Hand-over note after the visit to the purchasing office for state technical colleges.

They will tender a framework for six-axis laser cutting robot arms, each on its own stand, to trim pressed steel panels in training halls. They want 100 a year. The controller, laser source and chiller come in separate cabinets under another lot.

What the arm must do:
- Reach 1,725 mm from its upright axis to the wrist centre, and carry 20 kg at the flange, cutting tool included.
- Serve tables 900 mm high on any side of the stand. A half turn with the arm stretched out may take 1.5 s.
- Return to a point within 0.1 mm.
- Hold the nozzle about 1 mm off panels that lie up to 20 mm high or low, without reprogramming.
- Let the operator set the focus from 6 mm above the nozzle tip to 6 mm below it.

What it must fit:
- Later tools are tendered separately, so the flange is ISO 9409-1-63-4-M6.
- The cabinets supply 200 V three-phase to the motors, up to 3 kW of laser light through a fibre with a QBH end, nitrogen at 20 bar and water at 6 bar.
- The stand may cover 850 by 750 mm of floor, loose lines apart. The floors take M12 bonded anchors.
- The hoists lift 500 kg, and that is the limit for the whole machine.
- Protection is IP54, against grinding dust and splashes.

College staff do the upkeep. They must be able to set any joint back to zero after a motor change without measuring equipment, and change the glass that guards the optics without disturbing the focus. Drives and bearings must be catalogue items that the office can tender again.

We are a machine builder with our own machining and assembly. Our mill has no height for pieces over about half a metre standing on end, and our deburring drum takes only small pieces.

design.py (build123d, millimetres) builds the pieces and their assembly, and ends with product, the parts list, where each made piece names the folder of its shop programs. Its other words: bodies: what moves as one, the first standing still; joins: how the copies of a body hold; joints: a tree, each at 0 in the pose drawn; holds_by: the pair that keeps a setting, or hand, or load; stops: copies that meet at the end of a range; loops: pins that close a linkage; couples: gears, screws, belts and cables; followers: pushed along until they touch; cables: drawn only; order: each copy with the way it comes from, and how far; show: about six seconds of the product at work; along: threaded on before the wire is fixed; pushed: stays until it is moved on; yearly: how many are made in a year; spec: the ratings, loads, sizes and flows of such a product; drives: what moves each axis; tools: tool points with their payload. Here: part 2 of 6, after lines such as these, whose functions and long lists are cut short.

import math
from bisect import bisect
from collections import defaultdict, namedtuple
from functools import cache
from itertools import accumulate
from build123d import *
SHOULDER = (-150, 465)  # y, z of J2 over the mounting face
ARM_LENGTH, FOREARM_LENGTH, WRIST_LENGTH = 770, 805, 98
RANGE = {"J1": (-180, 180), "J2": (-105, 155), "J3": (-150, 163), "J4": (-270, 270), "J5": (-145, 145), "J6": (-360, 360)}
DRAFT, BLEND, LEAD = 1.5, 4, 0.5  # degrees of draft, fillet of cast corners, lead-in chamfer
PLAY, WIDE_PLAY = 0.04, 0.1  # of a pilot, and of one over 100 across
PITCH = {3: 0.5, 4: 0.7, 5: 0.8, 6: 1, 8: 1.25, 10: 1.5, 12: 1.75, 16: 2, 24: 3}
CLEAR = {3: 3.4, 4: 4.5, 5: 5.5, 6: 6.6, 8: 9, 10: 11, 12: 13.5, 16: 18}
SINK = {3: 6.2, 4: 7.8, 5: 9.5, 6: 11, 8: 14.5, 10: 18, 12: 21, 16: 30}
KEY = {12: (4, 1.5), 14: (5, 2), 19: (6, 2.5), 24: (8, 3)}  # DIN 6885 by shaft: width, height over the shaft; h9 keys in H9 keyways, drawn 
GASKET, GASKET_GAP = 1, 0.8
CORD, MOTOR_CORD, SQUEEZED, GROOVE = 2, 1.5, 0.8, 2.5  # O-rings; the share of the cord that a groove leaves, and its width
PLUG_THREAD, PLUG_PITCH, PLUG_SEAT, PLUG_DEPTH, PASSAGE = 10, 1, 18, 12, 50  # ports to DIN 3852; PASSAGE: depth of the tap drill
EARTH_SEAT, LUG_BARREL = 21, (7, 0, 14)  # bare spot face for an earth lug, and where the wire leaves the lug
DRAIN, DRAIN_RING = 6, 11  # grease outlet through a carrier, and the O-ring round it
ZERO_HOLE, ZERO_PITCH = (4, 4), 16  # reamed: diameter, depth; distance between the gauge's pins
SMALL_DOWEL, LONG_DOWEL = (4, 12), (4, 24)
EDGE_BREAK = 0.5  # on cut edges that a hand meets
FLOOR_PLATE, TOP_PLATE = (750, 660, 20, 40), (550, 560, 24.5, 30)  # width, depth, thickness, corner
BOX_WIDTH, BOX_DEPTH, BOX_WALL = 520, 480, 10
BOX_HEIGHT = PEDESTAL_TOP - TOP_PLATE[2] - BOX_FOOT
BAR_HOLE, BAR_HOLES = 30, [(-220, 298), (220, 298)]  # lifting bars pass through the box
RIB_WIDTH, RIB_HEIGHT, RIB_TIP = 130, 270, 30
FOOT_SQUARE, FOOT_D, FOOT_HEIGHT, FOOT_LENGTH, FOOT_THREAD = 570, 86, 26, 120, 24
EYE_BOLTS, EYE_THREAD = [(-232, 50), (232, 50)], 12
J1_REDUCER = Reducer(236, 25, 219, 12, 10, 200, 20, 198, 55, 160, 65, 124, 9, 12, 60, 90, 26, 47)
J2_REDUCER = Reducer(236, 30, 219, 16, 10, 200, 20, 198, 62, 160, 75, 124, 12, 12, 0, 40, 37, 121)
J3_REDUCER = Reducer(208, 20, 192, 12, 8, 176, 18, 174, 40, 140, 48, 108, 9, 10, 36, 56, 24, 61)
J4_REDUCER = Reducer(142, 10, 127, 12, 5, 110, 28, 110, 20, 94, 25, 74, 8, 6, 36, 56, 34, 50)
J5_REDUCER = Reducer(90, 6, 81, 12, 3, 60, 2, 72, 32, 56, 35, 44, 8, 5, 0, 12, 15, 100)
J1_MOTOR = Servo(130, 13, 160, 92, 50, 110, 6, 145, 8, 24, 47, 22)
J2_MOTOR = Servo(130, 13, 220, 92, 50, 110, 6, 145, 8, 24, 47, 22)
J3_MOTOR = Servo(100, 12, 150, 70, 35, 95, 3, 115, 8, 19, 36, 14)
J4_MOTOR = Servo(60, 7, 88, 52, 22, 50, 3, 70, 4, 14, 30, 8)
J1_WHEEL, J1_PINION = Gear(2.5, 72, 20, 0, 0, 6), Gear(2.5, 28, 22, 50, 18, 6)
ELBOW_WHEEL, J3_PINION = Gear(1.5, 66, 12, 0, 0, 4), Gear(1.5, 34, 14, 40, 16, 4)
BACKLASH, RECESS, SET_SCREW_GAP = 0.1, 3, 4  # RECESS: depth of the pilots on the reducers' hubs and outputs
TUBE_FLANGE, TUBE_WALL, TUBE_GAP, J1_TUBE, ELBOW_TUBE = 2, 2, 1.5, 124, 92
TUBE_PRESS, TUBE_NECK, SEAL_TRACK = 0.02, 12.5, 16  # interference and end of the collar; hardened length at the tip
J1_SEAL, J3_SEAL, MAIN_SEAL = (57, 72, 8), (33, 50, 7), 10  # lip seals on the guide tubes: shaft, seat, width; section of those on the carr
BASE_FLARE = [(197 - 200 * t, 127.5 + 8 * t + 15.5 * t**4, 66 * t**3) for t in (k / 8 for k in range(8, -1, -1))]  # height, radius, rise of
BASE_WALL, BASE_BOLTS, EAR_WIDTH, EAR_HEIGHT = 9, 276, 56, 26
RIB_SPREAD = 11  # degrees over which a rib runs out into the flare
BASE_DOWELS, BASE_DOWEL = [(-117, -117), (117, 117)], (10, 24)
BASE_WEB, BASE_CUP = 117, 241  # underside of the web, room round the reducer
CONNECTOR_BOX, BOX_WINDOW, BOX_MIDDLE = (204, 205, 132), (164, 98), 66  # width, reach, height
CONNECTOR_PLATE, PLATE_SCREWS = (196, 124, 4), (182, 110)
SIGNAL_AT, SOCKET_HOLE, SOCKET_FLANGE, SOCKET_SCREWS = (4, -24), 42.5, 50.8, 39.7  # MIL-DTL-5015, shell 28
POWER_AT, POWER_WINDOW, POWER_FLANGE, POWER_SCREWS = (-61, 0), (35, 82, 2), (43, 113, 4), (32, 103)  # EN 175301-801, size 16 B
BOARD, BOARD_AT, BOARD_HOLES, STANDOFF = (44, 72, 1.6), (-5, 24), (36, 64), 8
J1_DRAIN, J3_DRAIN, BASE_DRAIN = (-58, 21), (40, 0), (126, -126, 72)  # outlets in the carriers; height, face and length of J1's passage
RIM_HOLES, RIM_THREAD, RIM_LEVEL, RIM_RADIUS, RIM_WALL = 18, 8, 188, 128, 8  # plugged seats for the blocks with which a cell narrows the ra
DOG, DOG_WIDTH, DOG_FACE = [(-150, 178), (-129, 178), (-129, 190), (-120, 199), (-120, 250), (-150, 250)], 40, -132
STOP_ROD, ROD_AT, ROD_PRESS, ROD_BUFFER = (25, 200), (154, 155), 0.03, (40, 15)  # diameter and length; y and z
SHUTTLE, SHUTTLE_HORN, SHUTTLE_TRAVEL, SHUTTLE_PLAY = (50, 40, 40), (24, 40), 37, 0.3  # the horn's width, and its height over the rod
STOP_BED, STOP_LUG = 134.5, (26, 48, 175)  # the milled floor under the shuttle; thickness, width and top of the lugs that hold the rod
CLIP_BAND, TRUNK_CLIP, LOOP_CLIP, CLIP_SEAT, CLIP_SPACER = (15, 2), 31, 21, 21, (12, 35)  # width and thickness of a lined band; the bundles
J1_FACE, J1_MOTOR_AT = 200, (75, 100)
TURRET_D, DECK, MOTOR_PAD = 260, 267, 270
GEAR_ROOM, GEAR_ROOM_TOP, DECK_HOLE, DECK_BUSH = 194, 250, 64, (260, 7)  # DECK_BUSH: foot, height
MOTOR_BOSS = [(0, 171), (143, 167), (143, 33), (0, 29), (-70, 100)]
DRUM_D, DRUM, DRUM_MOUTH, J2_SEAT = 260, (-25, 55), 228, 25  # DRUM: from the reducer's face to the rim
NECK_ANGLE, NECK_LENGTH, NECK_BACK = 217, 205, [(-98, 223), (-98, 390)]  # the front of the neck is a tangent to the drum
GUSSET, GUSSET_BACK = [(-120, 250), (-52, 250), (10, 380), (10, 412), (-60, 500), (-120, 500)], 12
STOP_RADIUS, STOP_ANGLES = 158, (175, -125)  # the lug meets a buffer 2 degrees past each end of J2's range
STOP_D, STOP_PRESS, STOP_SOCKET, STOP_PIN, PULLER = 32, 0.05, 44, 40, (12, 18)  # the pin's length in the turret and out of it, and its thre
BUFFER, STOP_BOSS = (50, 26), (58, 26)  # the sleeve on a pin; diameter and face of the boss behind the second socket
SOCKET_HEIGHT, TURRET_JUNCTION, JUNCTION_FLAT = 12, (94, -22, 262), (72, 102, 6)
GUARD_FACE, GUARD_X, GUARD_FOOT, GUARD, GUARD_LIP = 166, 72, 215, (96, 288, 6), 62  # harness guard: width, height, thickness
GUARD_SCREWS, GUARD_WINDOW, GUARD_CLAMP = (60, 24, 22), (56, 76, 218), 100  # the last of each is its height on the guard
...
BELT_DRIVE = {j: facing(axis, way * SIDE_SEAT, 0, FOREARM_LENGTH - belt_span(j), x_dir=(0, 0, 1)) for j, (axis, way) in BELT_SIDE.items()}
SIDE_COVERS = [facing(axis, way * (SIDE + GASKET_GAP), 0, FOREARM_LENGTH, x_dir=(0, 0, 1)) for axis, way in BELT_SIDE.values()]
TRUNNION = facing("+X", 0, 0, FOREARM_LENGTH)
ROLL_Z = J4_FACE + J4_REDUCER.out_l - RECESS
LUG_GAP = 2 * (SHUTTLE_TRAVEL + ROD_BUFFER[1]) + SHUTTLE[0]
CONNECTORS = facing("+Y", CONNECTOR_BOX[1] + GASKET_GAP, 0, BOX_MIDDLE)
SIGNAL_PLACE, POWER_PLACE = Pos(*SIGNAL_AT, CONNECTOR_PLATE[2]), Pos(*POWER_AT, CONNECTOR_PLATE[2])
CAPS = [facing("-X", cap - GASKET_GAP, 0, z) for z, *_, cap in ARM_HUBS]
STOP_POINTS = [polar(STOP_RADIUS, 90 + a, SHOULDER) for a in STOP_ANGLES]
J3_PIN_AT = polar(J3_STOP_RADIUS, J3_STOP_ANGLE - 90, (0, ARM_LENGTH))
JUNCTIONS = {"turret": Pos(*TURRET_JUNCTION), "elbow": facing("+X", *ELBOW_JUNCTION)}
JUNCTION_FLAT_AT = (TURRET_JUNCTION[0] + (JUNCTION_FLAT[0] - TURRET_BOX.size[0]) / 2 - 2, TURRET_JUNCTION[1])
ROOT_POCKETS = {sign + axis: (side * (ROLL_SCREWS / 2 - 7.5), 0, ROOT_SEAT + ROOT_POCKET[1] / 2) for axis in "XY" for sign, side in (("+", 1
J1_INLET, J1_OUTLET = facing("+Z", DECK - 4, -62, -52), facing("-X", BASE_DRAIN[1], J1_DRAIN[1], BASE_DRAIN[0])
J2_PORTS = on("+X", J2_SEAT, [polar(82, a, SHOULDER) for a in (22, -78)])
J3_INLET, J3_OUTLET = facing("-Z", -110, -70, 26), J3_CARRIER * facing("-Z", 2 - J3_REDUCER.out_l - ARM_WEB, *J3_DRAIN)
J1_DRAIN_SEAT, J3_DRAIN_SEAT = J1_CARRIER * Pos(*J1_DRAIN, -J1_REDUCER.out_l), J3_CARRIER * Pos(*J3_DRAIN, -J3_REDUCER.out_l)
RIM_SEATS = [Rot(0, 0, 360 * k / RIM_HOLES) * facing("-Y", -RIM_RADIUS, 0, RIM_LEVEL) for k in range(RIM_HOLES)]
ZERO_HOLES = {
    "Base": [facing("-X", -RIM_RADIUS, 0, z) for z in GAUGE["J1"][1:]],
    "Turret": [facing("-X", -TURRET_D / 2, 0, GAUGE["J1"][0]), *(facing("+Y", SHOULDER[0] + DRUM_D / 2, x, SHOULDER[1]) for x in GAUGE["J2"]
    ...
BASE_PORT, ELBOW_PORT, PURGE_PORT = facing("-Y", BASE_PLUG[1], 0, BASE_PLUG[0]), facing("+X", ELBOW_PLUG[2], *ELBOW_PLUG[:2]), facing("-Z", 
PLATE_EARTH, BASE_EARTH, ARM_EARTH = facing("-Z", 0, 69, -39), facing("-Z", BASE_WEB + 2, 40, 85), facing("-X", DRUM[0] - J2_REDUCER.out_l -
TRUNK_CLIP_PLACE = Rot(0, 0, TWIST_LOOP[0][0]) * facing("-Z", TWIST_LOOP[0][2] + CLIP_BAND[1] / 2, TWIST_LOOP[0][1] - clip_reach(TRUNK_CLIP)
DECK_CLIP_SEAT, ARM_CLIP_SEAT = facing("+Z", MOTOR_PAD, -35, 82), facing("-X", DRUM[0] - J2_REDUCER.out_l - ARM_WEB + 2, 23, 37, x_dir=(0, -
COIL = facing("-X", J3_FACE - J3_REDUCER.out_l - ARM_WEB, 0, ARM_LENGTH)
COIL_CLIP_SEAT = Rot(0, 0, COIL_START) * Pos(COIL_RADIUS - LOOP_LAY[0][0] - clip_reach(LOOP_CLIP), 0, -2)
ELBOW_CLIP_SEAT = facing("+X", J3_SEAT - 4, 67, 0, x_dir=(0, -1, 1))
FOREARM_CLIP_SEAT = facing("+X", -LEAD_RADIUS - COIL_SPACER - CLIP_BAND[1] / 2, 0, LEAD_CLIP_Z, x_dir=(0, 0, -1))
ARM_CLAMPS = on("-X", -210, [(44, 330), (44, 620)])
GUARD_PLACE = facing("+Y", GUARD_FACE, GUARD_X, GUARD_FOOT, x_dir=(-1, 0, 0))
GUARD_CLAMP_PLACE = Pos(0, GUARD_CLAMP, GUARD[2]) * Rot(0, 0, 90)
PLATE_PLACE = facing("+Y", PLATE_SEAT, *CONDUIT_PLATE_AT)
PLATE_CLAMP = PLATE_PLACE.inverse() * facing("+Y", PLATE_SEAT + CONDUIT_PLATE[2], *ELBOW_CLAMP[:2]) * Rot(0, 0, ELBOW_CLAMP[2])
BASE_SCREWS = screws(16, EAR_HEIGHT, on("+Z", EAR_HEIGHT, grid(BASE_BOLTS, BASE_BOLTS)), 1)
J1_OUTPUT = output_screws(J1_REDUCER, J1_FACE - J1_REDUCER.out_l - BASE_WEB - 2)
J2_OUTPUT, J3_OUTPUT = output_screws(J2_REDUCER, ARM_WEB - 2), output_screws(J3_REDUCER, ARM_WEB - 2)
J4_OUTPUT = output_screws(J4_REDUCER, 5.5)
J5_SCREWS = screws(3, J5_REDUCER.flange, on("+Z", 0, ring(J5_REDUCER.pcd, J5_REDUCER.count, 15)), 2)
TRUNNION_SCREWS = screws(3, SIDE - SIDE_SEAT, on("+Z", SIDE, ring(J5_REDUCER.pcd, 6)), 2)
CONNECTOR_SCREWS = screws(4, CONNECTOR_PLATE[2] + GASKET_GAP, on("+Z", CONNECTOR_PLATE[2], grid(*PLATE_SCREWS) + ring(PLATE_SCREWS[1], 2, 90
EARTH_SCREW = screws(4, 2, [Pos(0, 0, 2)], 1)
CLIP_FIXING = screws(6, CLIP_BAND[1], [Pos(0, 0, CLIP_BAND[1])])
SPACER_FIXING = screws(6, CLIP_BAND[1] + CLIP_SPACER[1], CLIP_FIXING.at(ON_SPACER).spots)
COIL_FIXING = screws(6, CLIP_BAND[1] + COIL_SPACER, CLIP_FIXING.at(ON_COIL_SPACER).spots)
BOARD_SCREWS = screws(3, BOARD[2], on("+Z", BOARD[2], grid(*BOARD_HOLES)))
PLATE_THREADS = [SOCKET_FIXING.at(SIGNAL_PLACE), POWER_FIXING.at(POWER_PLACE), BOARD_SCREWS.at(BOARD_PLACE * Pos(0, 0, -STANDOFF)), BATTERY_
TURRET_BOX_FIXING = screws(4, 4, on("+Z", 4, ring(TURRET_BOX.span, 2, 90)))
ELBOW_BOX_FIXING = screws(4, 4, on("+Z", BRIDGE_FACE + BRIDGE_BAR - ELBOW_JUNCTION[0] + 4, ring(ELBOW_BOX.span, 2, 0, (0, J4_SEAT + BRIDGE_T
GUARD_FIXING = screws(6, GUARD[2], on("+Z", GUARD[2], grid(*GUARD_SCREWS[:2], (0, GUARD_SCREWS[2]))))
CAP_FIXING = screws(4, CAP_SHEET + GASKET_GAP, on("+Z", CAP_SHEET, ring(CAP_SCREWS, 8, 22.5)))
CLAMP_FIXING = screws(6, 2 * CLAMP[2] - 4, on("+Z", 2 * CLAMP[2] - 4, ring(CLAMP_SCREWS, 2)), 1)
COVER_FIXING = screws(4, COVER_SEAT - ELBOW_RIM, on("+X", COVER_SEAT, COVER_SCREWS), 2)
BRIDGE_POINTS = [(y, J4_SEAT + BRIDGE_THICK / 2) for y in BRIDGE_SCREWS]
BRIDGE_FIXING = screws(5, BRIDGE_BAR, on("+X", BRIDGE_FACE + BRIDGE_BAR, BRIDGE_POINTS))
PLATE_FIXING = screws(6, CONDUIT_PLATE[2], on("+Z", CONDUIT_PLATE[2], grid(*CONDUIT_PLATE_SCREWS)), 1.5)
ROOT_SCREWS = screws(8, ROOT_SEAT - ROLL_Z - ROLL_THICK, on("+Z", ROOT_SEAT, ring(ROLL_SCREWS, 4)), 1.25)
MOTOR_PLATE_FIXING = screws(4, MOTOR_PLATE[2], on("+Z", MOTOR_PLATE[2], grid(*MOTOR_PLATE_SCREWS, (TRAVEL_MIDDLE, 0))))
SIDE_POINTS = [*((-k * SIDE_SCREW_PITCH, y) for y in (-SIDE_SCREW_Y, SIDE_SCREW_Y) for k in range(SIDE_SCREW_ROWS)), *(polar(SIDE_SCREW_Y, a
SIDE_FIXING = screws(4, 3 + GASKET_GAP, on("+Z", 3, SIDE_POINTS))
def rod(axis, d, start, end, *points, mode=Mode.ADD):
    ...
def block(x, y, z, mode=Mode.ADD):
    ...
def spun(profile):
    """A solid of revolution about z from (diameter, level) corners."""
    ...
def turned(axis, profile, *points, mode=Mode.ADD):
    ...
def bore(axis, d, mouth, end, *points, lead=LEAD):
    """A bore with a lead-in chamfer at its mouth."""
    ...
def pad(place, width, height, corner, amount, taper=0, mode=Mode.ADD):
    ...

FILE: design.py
def holes(spots, d, depth):
    with Locations(*spots):
        Cylinder(d / 2, depth, align=(Align.CENTER, Align.CENTER, Align.MAX), mode=SUBTRACT)


def clearance(s, sunk=0):
    """Clearance holes for a screw set, with counterbores that reach sunk above the heads' seat."""
    with Locations(*s.spots):
        add(spun([(0, -s.grip), (CLEAR[s.d], -s.grip), (CLEAR[s.d], 0), *([(SINK[s.d], 0), (SINK[s.d], sunk)] if sunk else []), (0, sunk)]), mode=SUBTRACT)


def tap_drill(d):
    return round(d - PITCH[d] + 0.01, 1)


def threaded(spots, d, depth):
    """Blind tapped holes; the drill goes two pitches further."""
    core, end = tap_drill(d), depth + 2 * PITCH[d]
    with Locations(*spots):
        add(spun([(0, 0), (d, 0), (d, -depth), (core, -depth), (core, -end), (0, -end - 0.18 * core)]), mode=SUBTRACT)


def tapped(s, through=0):
    holes(s.mouths, s.d, through) if through else threaded(s.mouths, s.d, s.depth)


def port(place, wall=0):
    """A spot-faced port, tapped through a thin wall or drilled on into the room behind a thick one."""
    holes([place * Pos(0, 0, 40)], PLUG_SEAT, 40)
    holes([place], PLUG_THREAD, wall or PLUG_DEPTH)
    if not wall:
        holes([place], PLUG_THREAD - PLUG_PITCH, PASSAGE)


def ring_room(inside, cord):
    """Diameter and depth of the counterbore for an O-ring that lies round a spigot, under its flange."""
    return inside + 2 * cord + 1, round(SQUEEZED * cord, 1)


def ring_thread(axis, size, face, mouth, *points):
    """The thread for a ring whose nose bears at face, with its run-out."""
    d, pitch, nose, _ = size
    rod(axis, d, face + nose - 0.3, mouth, *points, mode=SUBTRACT)
    rod(axis, d - pitch, face, mouth, *points, mode=SUBTRACT)


def dowel_holes(side, level, *points, depth=SMALL_DOWEL[1] / 2 + 0.5):
    holes(on(side, level, points), SMALL_DOWEL[0], depth)


def drilled(spots, d, depth, angle=140):
    """Blind holes with the drill's point; they start a little over a cast face."""
    with Locations(*spots):
        add(spun([(0, 2), (d, 2), (d, -depth), (0, -depth - d / 2 / math.tan(math.radians(angle / 2)))]), mode=SUBTRACT)


def zero_holes(piece):
    drilled(ZERO_HOLES[piece], *ZERO_HOLE, angle=118)


def earth_point(place):
    holes([place * Pos(0, 0, 3)], EARTH_SEAT, 3)
    tapped(EARTH_SCREW.at(place))


def clip_seat(place, fixing, d):
    holes([place * Pos(0, 0, 5)], d, 5)
    tapped(fixing.at(place))


def drafted(x, z, y):
    """A block of stock over the ranges x and z that reaches y to each side of the parting y = 0, with draft."""
    with BuildPart() as stock:
        with BuildSketch(Plane.XZ):
            with Locations((sum(x) / 2, sum(z) / 2)):
                Rectangle(x[1] - x[0], z[1] - z[0])
        extrude(amount=y, both=True, taper=1)
    return stock.part


# ---- Sculpted bodies


def section(x, y0, y1, z0, z1, n, slope):
    """The outline across X at x. n: 2 an ellipse, 6 nearly square. Both halves lean in from the parting z = 0 by slope."""
    y, half, edges = (y0 + y1) / 2, (y1 - y0) / 2, []
    for high in (z1, z0):
        lean = min(slope * abs(high), 0.6 * half)
        turns = [k * math.pi / 400 for k in range(401)]
        rise = [abs(math.sin(t)) ** (2 / n) if 0 < k < 400 else 0 for k, t in enumerate(turns)]
        fine = [Vector(x, y + (half - lean * r) * math.copysign(abs(math.cos(t)) ** (2 / n), math.cos(t)), high * r) for t, r in zip(turns, rise)]
        run = [0, *accumulate((b - a).length for a, b in zip(fine, fine[1:]))]
        spots = [(bisect(run, s := run[-1] * k / 12) - 1, s) for k in range(1, 12)]
        points = [fine[0], *(fine[i] + (fine[i + 1] - fine[i]) * ((s - run[i]) / (run[i + 1] - run[i])) for i, s in spots), fine[-1]]
        ways = [Vector(0, -lean, way * high).normalized() * (run[-1] / 12) for way in (1, -1)]
        edges.append(Edge.make_spline(points, ways, parameters=list(range(13)), scale=False))
    return Wire(edges)


def barrel_end(row, depth, crown):
    """Rows that close an end as a barrel about Y; its outer side falls away by crown."""
    x, y0, y1, z0, z1, n = row
    return [(x + depth * (1 - math.sqrt(1 - f * f)), y0 + crown * (1 - f * f) ** 2, y1, z0 * f, z1 * f, n) for f in (0.12, 0.2, 0.3, 0.4, 0.5, 0.6, 0.7, 0.8, 0.87, 0.93, 0.97, 0.99, 1)]


def even(rows):
    """Rows at even steps, on curves that pass through the given ones and never overshoot them."""
    steps = [math.hypot(b[0] - a[0], max(abs(v - u) for u, v in zip(a[1:5], b[1:5]))) for a, b in zip(rows, rows[1:])]
    rates = [[(v - u) / h for u, v in zip(a, b)] for a, b, h in zip(rows, rows[1:], steps)]
    slopes = [rates[0], *([2 * p * q / (p + q) if p * q > 0 else 0 for p, q in zip(a, b)] for a, b in zip(rates, rates[1:])), rates[-1]]
    out, count = [], min(max(round(sum(steps) / 20), 12), 40)
    for i in range(count):
        s, k = i * sum(steps) / (count - 1), 0
        while k < len(steps) - 1 and s > steps[k]:
            s, k = s - steps[k], k + 1
        t, h = s / steps[k], steps[k]
        out.append([(1 + 2 * t) * (1 - t) ** 2 * a + t * (1 - t) ** 2 * h * p + t * t * (3 - 2 * t) * b + t * t * (t - 1) * h * q for a, b, p, q in zip(rows[k], rows[k + 1], slopes[k], slopes[k + 1])])
    return out


@cache
def body(rows, along, ends=(0, 0), crowns=(0, 0)):
    """A smooth solid through rows (station, across from, to, high from, to, fullness), along "z" or "x" and parted at y = 0."""
    at = {"z": Plane((0, 0, 0), (0, 0, 1), (0, 1, 0)), "x": Plane((0, 0, 0), (1, 0, 0), (0, -1, 0))}[along]
    rows = [*(barrel_end(rows[0], ends[0], crowns[0]) if ends[0] else rows[:1]), *rows[1:-1], *(barrel_end(rows[-1], -ends[1], crowns[1])[::-1] if ends[1] else rows[-1:])]
    return Solid.make_loft([at * section(*r, math.tan(math.radians(DRAFT))) for r in even(rows)])


def inset(rows, wall, first, last):
    """The rows of the room inside a wall, from station first to station last."""
    near = [(rows[max(k - 1, 0)], rows[min(k + 1, len(rows) - 1)]) for k in range(len(rows))]
    stations = [first, *(r[0] for r in rows[1:-1]), last]
    return tuple((x, *(r[i] + wall * math.hypot(1, (b[i] - a[i]) / (b[0] - a[0])) * (1 if i % 2 else -1) for i in range(1, 5)), r[5]) for x, r, (a, b) in zip(stations, rows, near))


# ---- Pedestal


def make_floor_plate():
    width, depth, thick, corner = FLOOR_PLATE
    with BuildPart() as plate:
        pad(WORLD, width, depth, corner, thick)
        chamfer(plate.edges().filter_by(Plane.XY), EDGE_BREAK)
        holes(on("+Z", thick, grid(FOOT_SQUARE, FOOT_SQUARE)), FOOT_THREAD, thick)
    return plate.part


def make_front_wall():
    with BuildPart() as wall:
        with BuildSketch():
            Rectangle(BOX_WIDTH, BOX_HEIGHT, align=(Align.CENTER, Align.MIN))
            with Locations(*BAR_HOLES):
                Circle(BAR_HOLE / 2, mode=SUBTRACT)
        extrude(amount=BOX_WALL)
        chamfer(wall.edges().filter_by(Axis.X, reverse=True).group_by(Axis.Z)[-1], EDGE_BREAK)
    return wall.part


def make_side_wall():
    with BuildPart() as wall:
        with BuildSketch():
            Rectangle(BOX_DEPTH - 2 * BOX_WALL, BOX_HEIGHT, align=(Align.CENTER, Align.MIN))
        extrude(amount=BOX_WALL)
    return wall.part


def make_rib():
    with BuildPart() as rib:
        with BuildSketch():  # the clipped corner clears the wall's weld
            Polygon((15, 0), (RIB_WIDTH, 0), (RIB_WIDTH, RIB_TIP), (RIB_TIP, RIB_HEIGHT), (0, RIB_HEIGHT), (0, 15), align=None)
        extrude(amount=BOX_WALL)
    return rib.part


def make_top_plate():
    width, depth, thick, corner = TOP_PLATE
    with BuildPart() as plate:
        pad(PEDESTAL, width, depth, corner, -thick)
        chamfer(plate.edges().filter_by(Plane.XY), EDGE_BREAK)
        tapped(BASE_SCREWS, thick)
        holes(on("+Z", 0, EYE_BOLTS), EYE_THREAD, thick)
        bore("Z", BASE_DOWEL[0], 0, -thick, *BASE_DOWELS)
    return plate.part


# ---- Base and turret


def flare_section(z, radius, rise):
    """A circle with a rib toward each ear."""
    points = [(*polar(radius + rise * math.exp(-(((a % 90 - 45) / RIB_SPREAD) ** 2)), a + 90), z) for a in range(0, 360, 5)]
    return Face(Wire([Edge.make_spline([Vector(p) for p in points], periodic=True, parameters=list(range(len(points) + 1)))]))

@cache
def base_skin():
    """The base as cast, with stock under its foot and on the connector box."""
    width, reach, height = CONNECTOR_BOX
    with BuildPart() as skin:
        loft([flare_section(*row) for row in BASE_FLARE])
        for angle in (45, 135):
            with BuildSketch(Plane.XY.offset(-3)):
                SlotCenterToCenter(BASE_BOLTS * math.sqrt(2), EAR_WIDTH, rotation=angle)
            ears = extrude(amount=EAR_HEIGHT + 5, taper=3, mode=Mode.PRIVATE)
            add(ears.fillet(4, ears.edges().group_by(Axis.Z)[-1]))
        with BuildSketch(Plane.XY.offset(-3)):
            RectangleRounded(width + 6, reach + 5, 6, align=(Align.CENTER, Align.MIN))
        box = extrude(amount=height + 3, taper=1.2, mode=Mode.PRIVATE)
        add(box.fillet(2, box.edges().group_by(Axis.Z)[-1]))
        thick, wide, top = STOP_LUG
        pad(Pos(0, ROD_AT[0] - 12, height - 3), LUG_GAP + 4, wide + 20, 4, STOP_BED + 5 - height, taper=3)
        for side in (-1, 1):
            with BuildSketch(Plane.XY.offset(height - 3)):
                with Locations((side * ((LUG_GAP + thick) / 2 - 3.5), ROD_AT[0])):
                    RectangleRounded(thick, wide, 5)
            lug = extrude(amount=top + 3 - height, taper=DRAFT, mode=Mode.PRIVATE)
            add(lug.fillet(3, lug.edges().group_by(Axis.Z)[-1]))
    return skin.part


@cache
def base_room():
    floor = J1_FACE - J1_REDUCER.out_l + RECESS
    with BuildPart() as room:
        turned("Z", [(0, -3), *((2 * (r - BASE_WALL), z) for z, r, _ in BASE_FLARE if z < BASE_WEB), (BASE_CUP, BASE_WEB - 3), (BASE_CUP - 8, BASE_WEB), (0, BASE_WEB)])
        turned("Z", [(0, BASE_WEB - 1), (J1_REDUCER.bore - 6, BASE_WEB - 1), (J1_REDUCER.bore - 6, floor), (BASE_CUP - 8, floor), (BASE_CUP, floor + 4), (BASE_CUP, BASE_FLARE[-1][0]), (0, BASE_FLARE[-1][0])])
        pad(facing("+Y", 60, 0, BOX_MIDDLE), *BOX_WINDOW, 8, CONNECTOR_BOX[1] - 52)
        for start, top in ((62, BASE_WEB - 6), (134, CONNECTOR_BOX[2] - BASE_WALL)):
            pad(facing("+Y", start, 0, (top + BASE_WALL) / 2), CONNECTOR_BOX[0] - 2 * BASE_WALL, top - BASE_WALL, 6, CONNECTOR_BOX[1] - 11 - start)
        x, y, z = TRUNK_CLIP_PLACE.position
        turned("Z", [(0, z - 2), (CLIP_SEAT - 5, z - 2), (CLIP_SEAT - 2, BASE_WEB), (0, BASE_WEB)], (x, y), mode=SUBTRACT)
    return room.part


def stop_gap():
    """Length, width, corner and centre of the cut between the stop's lugs."""
    return LUG_GAP, 80, 10, (0, 40 - DOG_FACE)


def make_base():
    seat = J1_FACE - J1_REDUCER.out_l
    with BuildPart() as base:
        add(base_skin())
        add(base_room(), mode=SUBTRACT)
        block((-300, 300), (-300, CONNECTOR_BOX[1]), (0, 300), mode=Mode.INTERSECT)
        bore("Z", J1_REDUCER.out, seat + RECESS, seat)
        clearance(J1_OUTPUT.at(J1_CARRIER), 3)
        clearance(BASE_SCREWS, 30)
        bore("Z", BASE_DOWEL[0], 0, BASE_DOWEL[1] / 2, *BASE_DOWELS)
        tapped(CONNECTOR_SCREWS.at(CONNECTORS))
        pad(Pos(*stop_gap()[3], STOP_BED), *stop_gap()[:3], 60, mode=SUBTRACT)
        rod("X", STOP_ROD[0] - ROD_PRESS, -STOP_ROD[1], STOP_ROD[1], ROD_AT, mode=SUBTRACT)
        port(BASE_PORT, 12)
        port(J1_OUTLET)
        drilled([J1_OUTLET], PLUG_THREAD - PLUG_PITCH, BASE_DRAIN[2])
        holes([J1_DRAIN_SEAT], DRAIN, seat - BASE_DRAIN[0])
        holes([J1_DRAIN_SEAT], *ring_room(DRAIN_RING, MOTOR_CORD))
        holes([place * Pos(0, 0, 1) for place in RIM_SEATS], RIM_THREAD, RIM_WALL + 1)
        zero_holes("Base")
        earth_point(BASE_EARTH)
        clip_seat(TRUNK_CLIP_PLACE, CLIP_FIXING, CLIP_SEAT)
    return base.part


def make_stop_shuttle():
    """Its flat foot runs just over the base, and keeps the horn upright."""
    (length, width, height), (horn, reach) = SHUTTLE, SHUTTLE_HORN
    with BuildPart() as shuttle:
        with BuildSketch(Plane.XZ) as side:
            Rectangle(length, height)
            Rectangle(horn, reach, align=(Align.CENTER, Align.MIN))
            fillet(side.vertices().filter_by_position(Axis.X, -horn / 2, horn / 2).group_by(Axis.Y)[0], 2)
        extrude(amount=width / 2, both=True)
        bore("X", STOP_ROD[0] + SHUTTLE_PLAY, -length / 2, length / 2)
    return shuttle.part


def make_connector_plate():
    width, height, thick = CONNECTOR_PLATE
    with BuildPart() as plate:
        pad(WORLD, width, height, 6, thick)
        clearance(CONNECTOR_SCREWS)
        holes([SIGNAL_PLACE], SOCKET_HOLE, thick)
        pad(POWER_PLACE, *POWER_WINDOW, -thick, mode=SUBTRACT)
        for s in PLATE_THREADS:
            tapped(s, thick)
    return plate.part


def make_connector_gasket():
    with BuildPart() as gasket:
        pad(WORLD, *CONNECTOR_PLATE[:2], 6, GASKET)
        pad(WORLD, *BOX_WINDOW, 8, GASKET, mode=SUBTRACT)
        clearance(CONNECTOR_SCREWS)
    return gasket.part


def make_backup_board():
    with BuildPart() as board:
        Box(*BOARD, align=UP)
        holes(BOARD_SCREWS.spots, 3.2, BOARD[2])
    return board.part


@cache
def turret_skin():
    """The turret as cast: it parts at x = 0, with stock under the disc, on the motor pad and on the reducer's face."""
    with BuildPart() as disc:
        rod("Z", TURRET_D, J1_FACE - 6, DECK + 1)
        with BuildSketch(Plane.XZ):
            Polygon((0, J1_FACE - 5), (150, J1_FACE - 2), (150, DECK - 3), (0, DECK), (-150, DECK - 3), (-150, J1_FACE - 2), align=None)
        extrude(amount=200, both=True, mode=Mode.INTERSECT)
    with BuildPart() as boss:
        with BuildSketch(Plane.XY.offset(J1_FACE - 6)) as plan:
            Polygon(*MOTOR_BOSS[::-1], align=None)
            fillet(plan.vertices().group_by(Axis.X)[-1], 14)
        extrude(amount=MOTOR_PAD - J1_FACE + 12)
        with BuildSketch(Plane.XZ):
            Polygon((0, J1_FACE - 5), (150, J1_FACE - 2), (150, MOTOR_PAD + 2), (0, MOTOR_PAD + 5), (-150, MOTOR_PAD + 2), (-150, J1_FACE - 2), align=None)
        extrude(amount=200, both=True, mode=Mode.INTERSECT)
    with BuildPart() as skin:
        with BuildSketch(Plane.YZ) as side:
            with Locations(SHOULDER):
                Circle(DRUM_D / 2)
            Polygon(SHOULDER, polar(DRUM_D / 2, NECK_ANGLE, SHOULDER), polar(NECK_LENGTH, NECK_ANGLE + 90, polar(DRUM_D / 2, NECK_ANGLE, SHOULDER)), *NECK_BACK, align=None)
            fillet(side.vertices().filter_by_position(Axis.Y, 0, SHOULDER[1] - 100), 8)
        extrude(side.sketch, DRUM[1], taper=DRAFT)
        fillet(skin.edges().group_by(Axis.X)[-1], 5)
        extrude(side.sketch, DRUM[0] - 3, taper=DRAFT)
        with BuildSketch(Plane.YZ) as gusset:
            Polygon(*GUSSET, align=None)
            fillet(gusset.vertices().group_by(Axis.X)[-1], 16)
        extrude(gusset.sketch, GUSSET_BACK, taper=DRAFT)
        extrude(gusset.sketch, DRUM[0] - 3, taper=DRAFT)
        turned("X", [(0, J2_SEAT + 2), (DRUM_MOUTH - 12, J2_SEAT + 2), (DRUM_MOUTH - 3, J2_SEAT + 7), (DRUM_MOUTH, DRUM[1]), (0, DRUM[1])], SHOULDER, mode=SUBTRACT)
        add(disc.part)
        fillet(skin.edges(Select.NEW), BLEND)
        add(boss.part)
        turned("X", [(0, 0), (STOP_BOSS[0], 0), (STOP_BOSS[0] - 4, STOP_BOSS[1]), (0, STOP_BOSS[1])], polar(STOP_RADIUS - 4, 90 + STOP_ANGLES[1], SHOULDER))
        with BuildSketch(Plane.YZ) as dog:
            Polygon(*DOG, align=None)
        extrude(dog.sketch, DOG_WIDTH / 2, both=True, taper=DRAFT)
    return skin.part


@cache
def turret_room():
    with BuildPart() as room:
        turned("Z", [(0, J1_FACE - 6), (GEAR_ROOM, J1_FACE - 6), (GEAR_ROOM, GEAR_ROOM_TOP - 4), (GEAR_ROOM - 8, GEAR_ROOM_TOP), (DECK_HOLE, GEAR_ROOM_TOP), (DECK_HOLE, MOTOR_PAD + 6), (0, MOTOR_PAD + 6)])
    return room.part


def make_turret():
    ring_d, ring_depth = ring_room(J1_MOTOR.pilot, MOTOR_CORD)
    with BuildPart() as turret:
        add(turret_skin())
        add(turret_room(), mode=SUBTRACT)
        block((-300, 300), (DOG_FACE, 300), (0, J1_FACE), mode=SUBTRACT)
        block((-300, 300), (GUARD_FACE, 300), (0, 700), mode=SUBTRACT)
        block((-80, 150), (20, 180), (MOTOR_PAD, MOTOR_PAD + 10), mode=SUBTRACT)
        block((DRUM[0] - 10, DRUM[0]), (-300, 20), (DECK + 33, 700), mode=SUBTRACT)
        pad(Pos(*JUNCTION_FLAT_AT, TURRET_JUNCTION[2]), *JUNCTION_FLAT, 10, mode=SUBTRACT)
        bore("Z", J1_REDUCER.pilot, J1_FACE, J1_FACE + J1_REDUCER.pilot_h + 2, lead=1)
        bore("Z", J1_SEAL[1], GEAR_ROOM_TOP, GEAR_ROOM_TOP + J1_SEAL[2])
        holes([J1_DRIVE * FLIP, J2_DRIVE * FLIP], ring_d, ring_depth)
        bore("Z", J1_MOTOR.pilot, MOTOR_PAD - ring_depth, MOTOR_PAD - J1_MOTOR.pilot_h - 1, J1_MOTOR_AT)
        rod("Z", tip(J1_PINION) + 7, MOTOR_PAD, J1_FACE + J1_REDUCER.pilot_h, J1_MOTOR_AT, mode=SUBTRACT)
        bore("X", J2_REDUCER.pilot, DRUM[0], DRUM[0] + J2_REDUCER.pilot_h + 10, SHOULDER, lead=1)
        rod("X", DRUM_MOUTH - 40, J2_SEAT, J2_SEAT + 3, SHOULDER, mode=SUBTRACT)
        bore("X", J2_MOTOR.pilot, J2_SEAT - ring_depth, 0, SHOULDER)
        for s in (case_screws(J1_REDUCER).at(J1_CASE), case_screws(J2_REDUCER).at(J2_CASE), motor_screws(J1_MOTOR).at(J1_DRIVE), motor_screws(J2_MOTOR).at(J2_DRIVE),
                  GUARD_FIXING.at(GUARD_PLACE), TURRET_BOX_FIXING.at(JUNCTIONS["turret"])):
            tapped(s)
        rod("X", STOP_D + 6, DRUM[0] - 5, DRUM[0], *STOP_POINTS, mode=SUBTRACT)
        bore("X", STOP_D, DRUM[0], DRUM[0] + STOP_SOCKET, *STOP_POINTS)
        for place in (J1_INLET, *J2_PORTS):
            port(place, J2_SEAT)
        tapped(SPACER_FIXING.at(DECK_CLIP_SEAT))
        zero_holes("Turret")
    return turret.part


def make_stop_pin():
    """Its bore lets the air out of the socket."""
    d, (puller, depth) = STOP_D + STOP_PRESS, PULLER
    with BuildPart() as pin:
        rod("Z", d, -STOP_SOCKET, STOP_PIN)
        chamfer(pin.edges().filter_by(GeomType.CIRCLE), 1)
        rod("Z", tap_drill(puller), -STOP_SOCKET, STOP_PIN, mode=SUBTRACT)
        rod("Z", puller, STOP_PIN - depth, STOP_PIN, mode=SUBTRACT)
    return pin.part


def make_harness_guard():
    width, height, thick = GUARD
    with BuildPart() as guard:
        with BuildSketch(Plane.YZ) as side:
            Polygon((0, 0), (height - thick, 0), (height - thick, -GUARD_LIP), (height, -GUARD_LIP), (height, thick), (0, thick), align=None)
            fillet(side.vertices().sort_by_distance((height - thick, 0, 0))[0], 2 * thick)
            fillet(side.vertices().sort_by_distance((height, thick, 0))[0], 3 * thick)
        extrude(amount=width / 2, both=True)
        pad(Pos(0, GUARD_WINDOW[2]), *GUARD_WINDOW[:2], 12, thick, mode=SUBTRACT)
        clearance(GUARD_FIXING)
        tapped(CLAMP_FIXING.at(GUARD_CLAMP_PLACE), thick)
    return guard.part


# ---- Lower arm


def arm_seats():
    """x of the faces that the two reducers' carriers bear on."""
    return DRUM[0] - J2_REDUCER.out_l, J3_FACE - J3_REDUCER.out_l


def boss_x(d, root, end, *points, flare=0):
    """A boss along x whose end is crowned, so that it draws along y."""
    turned("X", [(0, root), (d + flare, root), (d, end), (0, end + math.copysign(d / 80, end - root))], *points)


@cache
def arm_skin():
    with BuildPart() as skin:
        add(body(ARM_ROWS, "z", ARM_ENDS, ARM_CROWNS))
        for (z, outside, inside, rim, cap), seat in zip(ARM_HUBS, arm_seats()):
            turned("X", [(0, cap - 4), (HATCH_RIM, cap - 2), (outside - 30, cap + 22), (outside - 6, cap + 42), (outside, cap + 62), (outside, rim), (0, rim + 2.5)], (0, z))
        boss_x(LUG_D, LUG_FACE - 70, LUG_FACE + 2, (0, LUG_RADIUS), flare=14)
        for place in ARM_CLAMPS:
            x, y, z = place.position
            for reach in (y + CLAMP[0] / 2, -12):
                pad(facing("+Y", 0, x + 10, z), 27, 38, 3, reach, taper=1)
    return skin.part


@cache
def arm_room():
    with BuildPart() as room:
        add(body(inset(ARM_ROWS, ARM_WALL, ARM_ROWS[0][0] + ARM_WALL, ARM_ROWS[-1][0] - ARM_WALL), "z", tuple(e - ARM_WALL for e in ARM_ENDS), ARM_CROWNS))
        for (z, outside, inside, rim, cap), seat in zip(ARM_HUBS, arm_seats()):
            rod("X", outside - 1, seat - ARM_WEB, 0, (0, z), mode=SUBTRACT)
            rod("X", HATCH_RIM - 1, cap - 30, cap + HATCH_DEPTH, (0, z), mode=SUBTRACT)
            rod("X", CAP_SEAT + 2 * ARM_WALL, cap - 30, cap + ARM_WALL, (0, z), mode=SUBTRACT)
            rod("X", HATCH, cap - 6, cap + HATCH_DEPTH + 6, (0, z))
        for place in ARM_CLAMPS:
            x, _, z = place.position
            block((x, x + 17), (0, 100), (z - 10, z + 10), mode=SUBTRACT)
        y, z = J3_PIN_AT
        with BuildSketch(Plane.YZ.offset(J3_BUFFER_X)):  # the pin's boss runs on into the back wall, which feeds it
            SlotCenterPoint((y + J3_PIN_BOSS, z), (y, z), J3_PIN_BOSS)
        extrude(amount=J3_SOCKET[1] - ARM_WALL - J3_BUFFER_X, mode=SUBTRACT)
    return room.part


def arm_cups():
    """The two rooms in which the reducers lie."""
    return [facing("+X", 0, 0, z) * spun([(0, seat + RECESS), (inside - 12, seat + RECESS), (inside, seat + RECESS + 6), (inside, rim + 4), (0, rim + 4)]) for (z, _, inside, rim, _), seat in zip(ARM_HUBS, arm_seats())]


def make_lower_arm():
    with BuildPart() as arm:
        add(arm_skin())
        add([arm_room(), *arm_cups()], mode=SUBTRACT)
        for (z, *_, cap), seat, r, place in zip(ARM_HUBS, arm_seats(), (J2_REDUCER, J3_REDUCER), CAPS):
            rod("X", CAP_SEAT, cap - 20, cap, (0, z), mode=SUBTRACT)
            bore("X", r.out, seat + RECESS, seat, (0, z))
            rod("X", CLAMPING_HOLE, seat, seat - ARM_WEB - 1, *(p for p in CLAMPING_HOLES if abs(p[1] - z) < r.out), mode=SUBTRACT)
            tapped(CAP_FIXING.at(place))
        web = COIL.position.X
        bore("X", COIL_MOUTH[0], web, web + COIL_MOUTH[1], (0, ARM_LENGTH), lead=1)
        bore("X", J3_REDUCER.bore - 4, web + COIL_MOUTH[1], arm_seats()[1], (0, ARM_LENGTH), lead=1)
        clearance(J2_OUTPUT.at(J2_CARRIER), 3)
        clearance(J3_OUTPUT.at(J3_CARRIER), 3)
        rod("X", PAD_SEAT, LUG_FACE, LUG_FACE + 4, (0, LUG_RADIUS), mode=SUBTRACT)
        threaded([facing("+X", LUG_FACE, 0, LUG_RADIUS)], *LUG_THREAD)
        rod("X", J3_PIN_SEAT, J3_SOCKET[0], J3_BUFFER_X, J3_PIN_AT, mode=SUBTRACT)
        bore("X", J3_PIN[0] - ROD_PRESS, *J3_SOCKET, J3_PIN_AT)
        rod("X", J3_PIN_VENT, J3_SOCKET[1], J3_SOCKET[1] - ARM_WALL, J3_PIN_AT, mode=SUBTRACT)
        port(J3_OUTLET, ARM_WEB)
        holes([J3_DRAIN_SEAT], *ring_room(DRAIN_RING, MOTOR_CORD))
        zero_holes("Lower arm")
        earth_point(ARM_EARTH)
        clip_seat(ARM_CLIP_SEAT, SPACER_FIXING, CLIP_SPACER[0] + 1)
        clip_seat(COIL * COIL_CLIP_SEAT, COIL_FIXING, CLIP_SPACER[0] + 1)
        for place in ARM_CLAMPS:
            x, _, z = place.position
            block((x - 5, x), (-50, 100), (z - 25, z + 25), mode=SUBTRACT)
            tapped(CLAMP_FIXING.at(place))
    return arm.part


def cap_profile():
    """The inside of the spun cap: radius, height."""
    return [(0, CAP_RISE), (HATCH / 2 - 25, CAP_RISE), (HATCH / 2, 0), (CAP_D / 2, 0)]


def make_arm_cap():
    with BuildPart() as cap:
        with BuildSketch(Plane.XZ):
            inside = cap_profile()
            shift = CAP_SHEET * math.tan(math.atan2(CAP_RISE, 25) / 2)
            Polygon(*inside, *[(r + shift * (0 < k < 3), z + CAP_SHEET) for k, (r, z) in enumerate(inside)][::-1], align=None)
        revolve(axis=Axis.Z)
        Hole(CAP_HOLE / 2)
        clearance(CAP_FIXING)
    return cap.part


def make_coil_cap():
    """It closes the upper hatch over the coil, and its wall carries on the hatch's."""
    (crown, foot), inside = COIL_CAP_CORNERS, HATCH / 2
    outside, top = inside + CAP_SHEET, COIL_CAP_RISE + CAP_SHEET
    bends = {(inside, COIL_CAP_RISE): crown, (outside, top): crown + CAP_SHEET, (outside, CAP_SHEET): foot, (inside, 0): foot + CAP_SHEET}
    with BuildPart() as cap:
        with BuildSketch(Plane.XZ) as wall:
            Polygon((0, COIL_CAP_RISE), (inside, COIL_CAP_RISE), (inside, 0), (CAP_D / 2, 0), (CAP_D / 2, CAP_SHEET), (outside, CAP_SHEET), (outside, top), (0, top), align=None)
            for corner, radius in bends.items():
                fillet(wall.vertices().sort_by_distance(corner)[0], radius)
        revolve(axis=Axis.Z)
        clearance(CAP_FIXING)
    return cap.part


def make_cap_gasket():
    with BuildPart() as gasket:
        Cylinder(CAP_D / 2, GASKET, align=UP)
        Hole(HATCH / 2 + 2)
        clearance(CAP_FIXING)
    return gasket.part


# ---- Elbow


def dog_flanks():
    """y of the two faces that meet the buffer of J3."""
    return [side * ROD_BUFFER[0] / 2 - polar(J3_STOP_RADIUS, end + side * J3_OVERRUN - J3_STOP_ANGLE)[1] for side, end in zip((-1, 1), RANGE["J3"])]


@cache
def elbow_skin():
    with BuildPart() as neck:
        with BuildSketch(Plane.XZ):
            with BuildLine():
                side = Spline(ELBOW_NECK)
                Polyline(side @ 1, (0, ELBOW_NECK[-1][1]), (0, ELBOW_NECK[0][1]), side @ 0)
            make_face()
        revolve(axis=Axis.Z)
    y, z, face = ELBOW_PLUG
    with BuildPart() as boss:  # it runs on to the parting, so that it draws
        with BuildSketch(Plane.YZ):
            with Locations((y / 2, z)):
                SlotCenterToCenter(abs(y), PLUG_BOSS)
        extrude(amount=face + 4)
        add(drafted((0, face + 3), (z - PLUG_BOSS / 2 + 0.2, z + PLUG_BOSS / 2 - 0.2), 2 * PLUG_BOSS), mode=Mode.INTERSECT)
    with BuildPart() as dog:
        for reach in dog_flanks():
            pad(facing("+Y", 0, *J3_DOG_AT), *J3_DOG, reach, taper=1)
    with BuildPart() as skin:
        add(body(ELBOW_ROWS, "x"))
        add(neck.part)
        fillet(skin.edges(Select.NEW), NECK_BLEND)
        add(drafted((J3_FACE - 4.5, ELBOW_RIM + 4.5), (-200, ELBOW_NECK[-1][1] - 0.5), 200), mode=Mode.INTERSECT)
        turned("Y", [(0, 70), (30, 70), (20, PLATE_SEAT + 2), (0, PLATE_SEAT + 2)], *grid(*CONDUIT_PLATE_SCREWS, CONDUIT_PLATE_AT))
        fillet(skin.edges(Select.NEW), BLEND)
        add(boss.part)
        add(dog.part)
    return skin.part


def rim_boss(y, z):
    """The outline of a cover screw's boss, which runs out into the wall."""
    with BuildSketch() as boss:
        with Locations(polar(9, angle := math.degrees(math.atan2(z, y)), (y, z))):
            SlotCenterToCenter(18, 12, rotation=angle)
    return boss.sketch

@cache
def elbow_room():
    floor = J3_SEAT - 2
    with BuildPart() as room:
        add(body(inset(ELBOW_ROWS, ELBOW_WALL, ELBOW_ROWS[0][0], ELBOW_ROWS[-1][0] + 1), "x"))
        block((floor, 200), (-200, 200), (-200, 200), mode=Mode.INTERSECT)
        rod("Z", J4_BOSS, J4_FACE - J4_REDUCER.pilot_h, 200, mode=SUBTRACT)
        rod("X", 22, floor, J3_SEAT + 2, *ring(J3_MOTOR.pcd, 4, 45, J3_MOTOR_AT), mode=SUBTRACT)
        rod("X", J3_MOTOR.frame + 2, floor, J3_SEAT + 2, J3_MOTOR_AT, mode=SUBTRACT)
        rod("Z", 22, AIR_PORT[2] - 10, AIR_PORT[2] + PLUG_DEPTH + 1, AIR_PORT[:2], mode=SUBTRACT)
        for y, z in COVER_SCREWS:
            extrude(Plane.YZ.offset(ELBOW_RIM - 16) * rim_boss(y, z), 19, mode=SUBTRACT)
        for y, z in BRIDGE_POINTS:
            with BuildSketch(Plane.YZ.offset(BRIDGE_FACE - 16)):
                SlotCenterPoint((1.5 * y, z), (y, z), BRIDGE_PAD + 1)
            extrude(amount=14, mode=SUBTRACT)
        rod("X", BRIDGE_PAD, BRIDGE_FACE - 2, BRIDGE_FACE + 2, *BRIDGE_POINTS, mode=SUBTRACT)
        rod("Z", J4_REDUCER.pilot - 6, 80, ELBOW_NECK[-1][1] + 4)
        rod("Z", J4_REDUCER.pilot - 2, 70, J4_FACE - J4_REDUCER.pilot_h - 1)
        turned("X", [(0, J3_FACE - 6), (J3_REDUCER.pilot - 6, J3_FACE - 6), (J3_REDUCER.pilot - 6, J3_FACE + 22), (J3_REDUCER.pilot - 50, J3_WEB), (ELBOW_HOLE, J3_WEB), (ELBOW_HOLE, floor + 1), (0, floor + 1)])
    return room.part


def j3_motor_steps():
    """Diameter and floor of the J3 motor's seat, and of the rooms for its O-ring, its pilot and its pinion."""
    ring_d, ring_depth = ring_room(J3_MOTOR.pilot, MOTOR_CORD)
    return (J3_MOTOR.frame + 3, J3_SEAT), (ring_d, J3_SEAT - ring_depth), (J3_MOTOR.pilot, J3_SEAT - 5), (tip(J3_PINION) + 6, J3_FACE + J3_REDUCER.pilot_h)


def make_elbow_housing():
    with BuildPart() as elbow:
        add(elbow_skin())
        add(elbow_room(), mode=SUBTRACT)
        block((-200, ELBOW_RIM), (-200, PLATE_SEAT), (-200, 200), mode=Mode.INTERSECT)
        rod("X", J3_FACE_D, -200, J3_FACE, mode=SUBTRACT)
        bore("X", J3_REDUCER.pilot, J3_FACE, J3_FACE + J3_REDUCER.pilot_h + 1, lead=1)
        rod("X", PAD_SEAT, J3_SEAT, J3_SEAT + 3, *ring(J3_MOTOR.pcd, 4, 45, J3_MOTOR_AT), mode=SUBTRACT)
        bore("X", J3_SEAL[1], J3_WEB, J3_WEB + J3_SEAL[2])
        for d, floor in j3_motor_steps():
            rod("X", d, J3_SEAT + 3, floor, J3_MOTOR_AT, mode=SUBTRACT)
        rod("Z", J4_MOUTH, J4_FACE, 200, mode=SUBTRACT)
        bore("Z", J4_REDUCER.pilot, J4_FACE, J4_FACE - J4_REDUCER.pilot_h - 2, lead=1)
        rod("X", BRIDGE_PAD + 2, BRIDGE_FACE, BRIDGE_FACE + 3, *BRIDGE_POINTS, mode=SUBTRACT)
        for s in (case_screws(J3_REDUCER).at(J3_CASE), case_screws(J4_REDUCER).at(J4_CASE), motor_screws(J3_MOTOR).at(J3_DRIVE), COVER_FIXING, BRIDGE_FIXING, PLATE_FIXING.at(PLATE_PLACE)):
            tapped(s)
        port(ELBOW_PORT, ELBOW_PLUG[2] - J4_MOUTH / 2 + 6)
        port(PURGE_PORT, 16)
        port(J3_INLET)
        clip_seat(ELBOW_CLIP_SEAT, SPACER_FIXING, CLIP_SPACER[0] + 1)
        zero_holes("Elbow housing")
    return elbow.part


@cache
def cover_room():
    with BuildPart() as room:
        add(body(inset(COVER_ROWS[:-1], COVER_WALL, COVER_ROWS[0][0] - 1, COVER_ROWS[-2][0]) + ((COVER_ROWS[-1][0] - COVER_WALL, *COVER_ROWS[-1][1:]),), "x"))
        for y, z in COVER_SCREWS:
            turned("X", [(0, ELBOW_RIM - 2), (17, ELBOW_RIM - 2), (21, COVER_ROWS[-1][0]), (0, COVER_ROWS[-1][0])], (y, z), mode=SUBTRACT)
    return room.part


def cover_flutes():
    """Start and end of each flute: from its screw out through the flank."""
    return [((y, z), polar(2 * COVER_FLUTE, math.degrees(math.atan2(z, y)), (y, z))) for y, z in COVER_SCREWS]


def make_elbow_cover():
    with BuildPart() as cover:
        add(body(COVER_ROWS, "x"))
        add(cover_room(), mode=SUBTRACT)
        split(bisect_by=Plane.YZ.offset(ELBOW_RIM + GASKET_GAP))
        clearance(COVER_FIXING)
        with BuildSketch(Plane.YZ.offset(COVER_SEAT)):
            for start, end in cover_flutes():
                SlotCenterPoint((Vector(start) + Vector(end)) / 2, end, COVER_FLUTE)
        extrude(amount=COVER_ROWS[-1][0] - COVER_SEAT, mode=SUBTRACT)
        port(facing("+X", *COVER_VENT), 2 * COVER_WALL)
    return cover.part


def make_elbow_gasket():
    _, back, front, top, bottom, n = ELBOW_ROWS[-1]
    at = Plane((0, 0, 0), (0, 0, 1), (-1, 0, 0))
    with BuildPart() as gasket:
        with BuildSketch(mode=Mode.PRIVATE) as opening:
            make_face((at * section(0, back + 5, front - 5, top + 6, bottom - 6, n, 0)).edges())
            for y, z in COVER_SCREWS:
                add(rim_boss(y, z), mode=SUBTRACT)
        extrude(Face(at * section(0, back, front, top, bottom, n, 0)), GASKET, dir=(0, 0, 1))
        extrude(opening.sketch, GASKET, dir=(0, 0, 1), mode=SUBTRACT)
        holes(on("+Z", GASKET, COVER_SCREWS), CLEAR[4], GASKET)
    return gasket.part


def make_motor_bridge():
    """Its neck lets the motor slide behind the housing's pad."""
    x, y = J4_MOTOR_AT
    half, far = J4_MOTOR.frame / 2, BRIDGE_FACE + BRIDGE_BAR
    slack, tight = BRIDGE_TRAVEL
    low, high, neck = BRIDGE_SCREWS[0] - tight - 5, BRIDGE_SCREWS[1] - slack + 5, BRIDGE_SCREWS[1] - tight - BRIDGE_PAD - 2
    with BuildPart() as bridge:
        with BuildSketch(Plane.XY.offset(J4_SEAT)) as outline:
            Polygon((x - half, y - half), (BRIDGE_FACE, y - half), (BRIDGE_FACE, low), (far, low), (far, high), (BRIDGE_FACE, high), (BRIDGE_FACE, neck), (x + half, neck), (x + half, y + half), (x - half, y + half), align=None)
            fillet(outline.vertices().filter_by_position(Axis.Y, y - half - 1, y + half + 1), 5.5)
        extrude(amount=BRIDGE_THICK)
        bore("Z", J4_MOTOR.pilot, J4_SEAT, J4_SEAT + BRIDGE_THICK, J4_MOTOR_AT)
        tapped(motor_screws(J4_MOTOR).at(J4_DRIVE), BRIDGE_THICK)
        threaded(ELBOW_BOX_FIXING.at(JUNCTIONS["elbow"]).mouths, ELBOW_BOX_FIXING.d, BRIDGE_BAR)
        with BuildSketch(Plane.YZ.offset(BRIDGE_FACE)):
            with Locations(*[(v - (slack + tight) / 2, z) for v, z in BRIDGE_POINTS]):
                SlotCenterToCenter(tight - slack, CLEAR[BRIDGE_FIXING.d])
        extrude(amount=BRIDGE_BAR, mode=SUBTRACT)
    return bridge.part


def make_conduit_plate():
    width, length, thick = CONDUIT_PLATE
    with BuildPart() as plate:
        pad(WORLD, width, length, 5, thick)
        clearance(PLATE_FIXING)
        tapped(CLAMP_FIXING.at(PLATE_CLAMP), thick)
    return plate.part


# ---- Gears and guide tubes


def tip(gear):
    return gear.module * (gear.teeth + 2)


def flank(gear, radius, backlash=BACKLASH):
    """Half the angle of an involute tooth at a radius, in degrees."""
    pitch, pressure = gear.module * gear.teeth / 2, math.radians(20)
    angle = math.acos(min(pitch * math.cos(pressure) / radius, 1))
    return math.degrees((math.pi * gear.module / 2 - backlash) / (2 * pitch) + math.tan(pressure) - pressure - math.tan(angle) + angle)


def teeth_outline(gear):
    outer, step = tip(gear) / 2, 360 / gear.teeth
    radii = [outer - 2.25 * gear.module * f for f in (1, 0.8, 0.6, 0.3, 0)]
    edges = []
    for k in range(gear.teeth):
        rise, fall = ([polar(r, k * step + way * flank(gear, r)) for r in radii] for way in (-1, 1))
        edges += [Edge.make_spline([Vector(p) for p in rise]), Edge.make_line(rise[-1], fall[-1]), Edge.make_spline([Vector(p) for p in fall[::-1]]), Edge.make_line(fall[0], polar(radii[0], (k + 1) * step - flank(gear, radii[0])))]
    return Face(Wire(edges))


def wheel(gear, r):
    with BuildPart() as part:
        extrude(teeth_outline(gear), gear.face)
        rod("Z", r.bore, 0, gear.face, mode=SUBTRACT)
        bore("Z", r.hub, 0, RECESS)
        clearance(wheel_screws(gear, r), gear.face)
    return part.part


def keyway(shaft, start, end):
    width, height = KEY[shaft]
    block((0, shaft / 2 + height + 0.3), (-width / 2, width / 2), (start, end), mode=SUBTRACT)


def pinion(gear, shaft):
    length = gear.face + gear.hub_l
    with BuildPart() as part:
        extrude(teeth_outline(gear), gear.face)
        turned("Z", [(0, gear.face), (gear.hub, gear.face), (gear.hub, length - LEAD), (gear.hub - 2 * LEAD, length), (0, length)])
        bore("Z", shaft, length, 0)
        keyway(shaft, 0, length)
        rod("X", gear.screw, 0, gear.hub, (0, gear.face + SET_SCREW_GAP), mode=SUBTRACT)
    return part.part


def make_j1_wheel():
    return wheel(J1_WHEEL, J1_REDUCER)


def make_elbow_wheel():
    return wheel(ELBOW_WHEEL, J3_REDUCER)


def make_j1_pinion():
    return pinion(J1_PINION, J1_MOTOR.shaft)


def make_j3_pinion():
    return pinion(J3_PINION, J3_MOTOR.shaft)


def make_j4_pulley():
    """It has no flanges, so that the belt slides on from the side; the motor's pulley guides it."""
    radius, (width, depth) = pitch_radius(J4_PULLEY.teeth) - PITCH_LINE, BELT_GROOVE
    with BuildPart() as part:
        with BuildSketch():
            Circle(radius)
            with PolarLocations(radius, J4_PULLEY.teeth):
                SlotOverall(2 * depth, width, mode=SUBTRACT)
            Circle(J4_REDUCER.bore / 2, mode=SUBTRACT)
        extrude(amount=J4_PULLEY.face)
        bore("Z", J4_REDUCER.hub, 0, RECESS)
        clearance(wheel_screws(J4_PULLEY, J4_REDUCER), J4_PULLEY.face)
    return part.part


def tube_d(r):
    return round(r.bore - 2 * TUBE_GAP)


def groove_d(seat):
    return seat - 2 * SQUEEZED * CORD


def guide_tube(r, length, oversize=TUBE_PRESS):
    """It keeps the cables off the spinning bore and out of the grease. Where a seal runs on it, its collar is pressed into the carrier, so that the track runs true."""
    outside, inside, root, collar, edge = tube_d(r), tube_d(r) - 2 * TUBE_WALL, groove_d(r.bore), r.bore + oversize, TUBE_FLANGE + GROOVE
    with BuildPart() as tube:
        turned("Z", [(inside + 2, 0), (r.bore + 8, 0), (r.bore + 8, TUBE_FLANGE), (root, TUBE_FLANGE), (root, edge), (collar, edge), (collar, TUBE_NECK - 1), (collar - 1, TUBE_NECK), (outside, TUBE_NECK),
                     (outside, length - LEAD), (outside - 1, length), (inside, length), (inside, 1)])
    return tube.part


def make_j1_guide_tube():
    return guide_tube(J1_REDUCER, J1_TUBE)


def make_elbow_guide_tube():
    return guide_tube(J3_REDUCER, ELBOW_TUBE)


def make_j4_guide_tube():
    """It slips into the sealed unit by hand, so that no press loads the bearing; the roll flange keeps it in, and its O-ring turns it."""
    return guide_tube(J4_REDUCER, ELBOW_TUBE, -PLAY)


# ---- Forearm and wrist


def make_roll_flange():
    with BuildPart() as flange:
        Cylinder((ROLL_FLANGE - PLAY) / 2, ROLL_THICK, align=UP)
        chamfer(flange.edges().filter_by(GeomType.CIRCLE), LEAD)
        bore("Z", J4_REDUCER.out, 0, RECESS)
        bore("Z", J4_REDUCER.bore - 4, ROLL_THICK, 0, lead=1)
        clearance(J4_OUTPUT.at(Pos(0, 0, -ROLL_Z) * J4_CARRIER), ROLL_THICK)
        tapped(ROOT_SCREWS.at(Pos(0, 0, -ROLL_Z)), ROLL_THICK)
        bore("Z", ISO_DOWEL[0], ROLL_THICK, ROLL_THICK - ISO_DOWEL[1] / 2, *ROOT_DOWELS)
    return flange.part


@cache
def forearm_skin():
    with BuildPart() as skin:
        add(body(FOREARM_ROWS, "z", (0, FOREARM_ROWS[-1][4])))
        add(drafted((-100, 100), (FOREARM_ROOT - 3.5, 310), 100) + drafted((-SIDE - 3.5, SIDE + 3.5), (290, 900), 100), mode=Mode.INTERSECT)
    return skin.part


@cache
def forearm_room():
    with BuildPart() as room:
        add(body(FOREARM_ROOM, "z"))
        rod("X", 2 * (FORK_REACH + 7), -SIDE, SIDE, (0, FOREARM_LENGTH), mode=SUBTRACT)
    return room.part


def make_forearm():
    wrist = (0, FOREARM_LENGTH)
    with BuildPart() as forearm:
        add(forearm_skin())
        add(forearm_room(), mode=SUBTRACT)
        rod("X", 2 * FORK_REACH, -FORK, FORK, wrist, mode=SUBTRACT)
        block((-100, 100), (-100, 100), (100, FOREARM_ROOT), mode=SUBTRACT)
        drilled(on("-Z", FOREARM_ROOT, ROOT_DOWELS), ISO_DOWEL[0], ROOT_DOWEL_DEPTH, angle=118)
        for way in (-1, 1):
            block((way * SIDE, way * 100), (-100, 100), (320, 900), mode=SUBTRACT)
            rod("X", J5_REDUCER.od + 1, way * SIDE, way * SIDE_SEAT, wrist, mode=SUBTRACT)
            bore("X", J5_REDUCER.body, way * SIDE_SEAT, 0, wrist)
        for place in BELT_DRIVE.values():
            pad(place * Pos(TRAVEL_MIDDLE, 0), *PLATE_RECESS, 10, mode=SUBTRACT)
            pad(place, *MOTOR_WINDOW, -SIDE_SEAT - SIDE, mode=SUBTRACT)
            tapped(MOTOR_PLATE_FIXING.at(place), 14)
        for side, pocket in ROOT_POCKETS.items():
            pad(facing(side, *pocket), *ROOT_POCKET, 60, mode=SUBTRACT)
        clearance(ROOT_SCREWS)
        tapped(J5_SCREWS.at(J5_CASE), 10)
        tapped(TRUNNION_SCREWS.at(TRUNNION), 10)
        for place in SIDE_COVERS:
            tapped(SIDE_FIXING.at(place))
        rod("X", CLIP_SPACER[0] + 1, FOREARM_CLIP_SEAT.position.X, SIDE, (0, LEAD_CLIP_Z), mode=SUBTRACT)  # the clip's seat, and the way to its screw
        tapped(COIL_FIXING.at(FOREARM_CLIP_SEAT), SIDE + FOREARM_CLIP_SEAT.position.X)
        zero_holes("Forearm")
    return forearm.part


def side_outline(height, half):
    with BuildSketch(Plane.XY.offset(height)) as outline:
        SlotCenterPoint(((SIDE_COVER_REAR - FOREARM_LENGTH) / 2, 0), (0, 0), 2 * half)
    return outline.sketch


@cache
def side_skin():
    with BuildPart() as cover:
        loft([side_outline(*row) for row in ((-SIDE_STOCK, SIDE_COVER[0][1] + 0.4), *SIDE_COVER[1:])], ruled=True)
        fillet(cover.edges().group_by(Axis.Z)[-1], 8)
    return cover.part


@cache
def side_room():
    with BuildPart() as room:
        loft([side_outline(*row) for row in ((-SIDE_STOCK, SIDE_ROOM[0][1] + 1), SIDE_ROOM[1])], ruled=True)
        fillet(room.edges().group_by(Axis.Z)[-1], 3)
    return room.part


def make_side_cover():
    with BuildPart() as cover:
        add(side_skin())
        add(side_room(), mode=SUBTRACT)
        split(bisect_by=Plane.XY)
        holes([FLIP], *SIDE_RELIEF)
        clearance(SIDE_FIXING, 20)
    return cover.part


def make_side_gasket():
    with BuildPart() as gasket:
        extrude(side_outline(*SIDE_COVER[0]), GASKET)
        extrude(side_outline(*SIDE_ROOM[0]), GASKET, mode=SUBTRACT)
        holes(on("+Z", GASKET, SIDE_POINTS), CLEAR[4], GASKET)
    return gasket.part
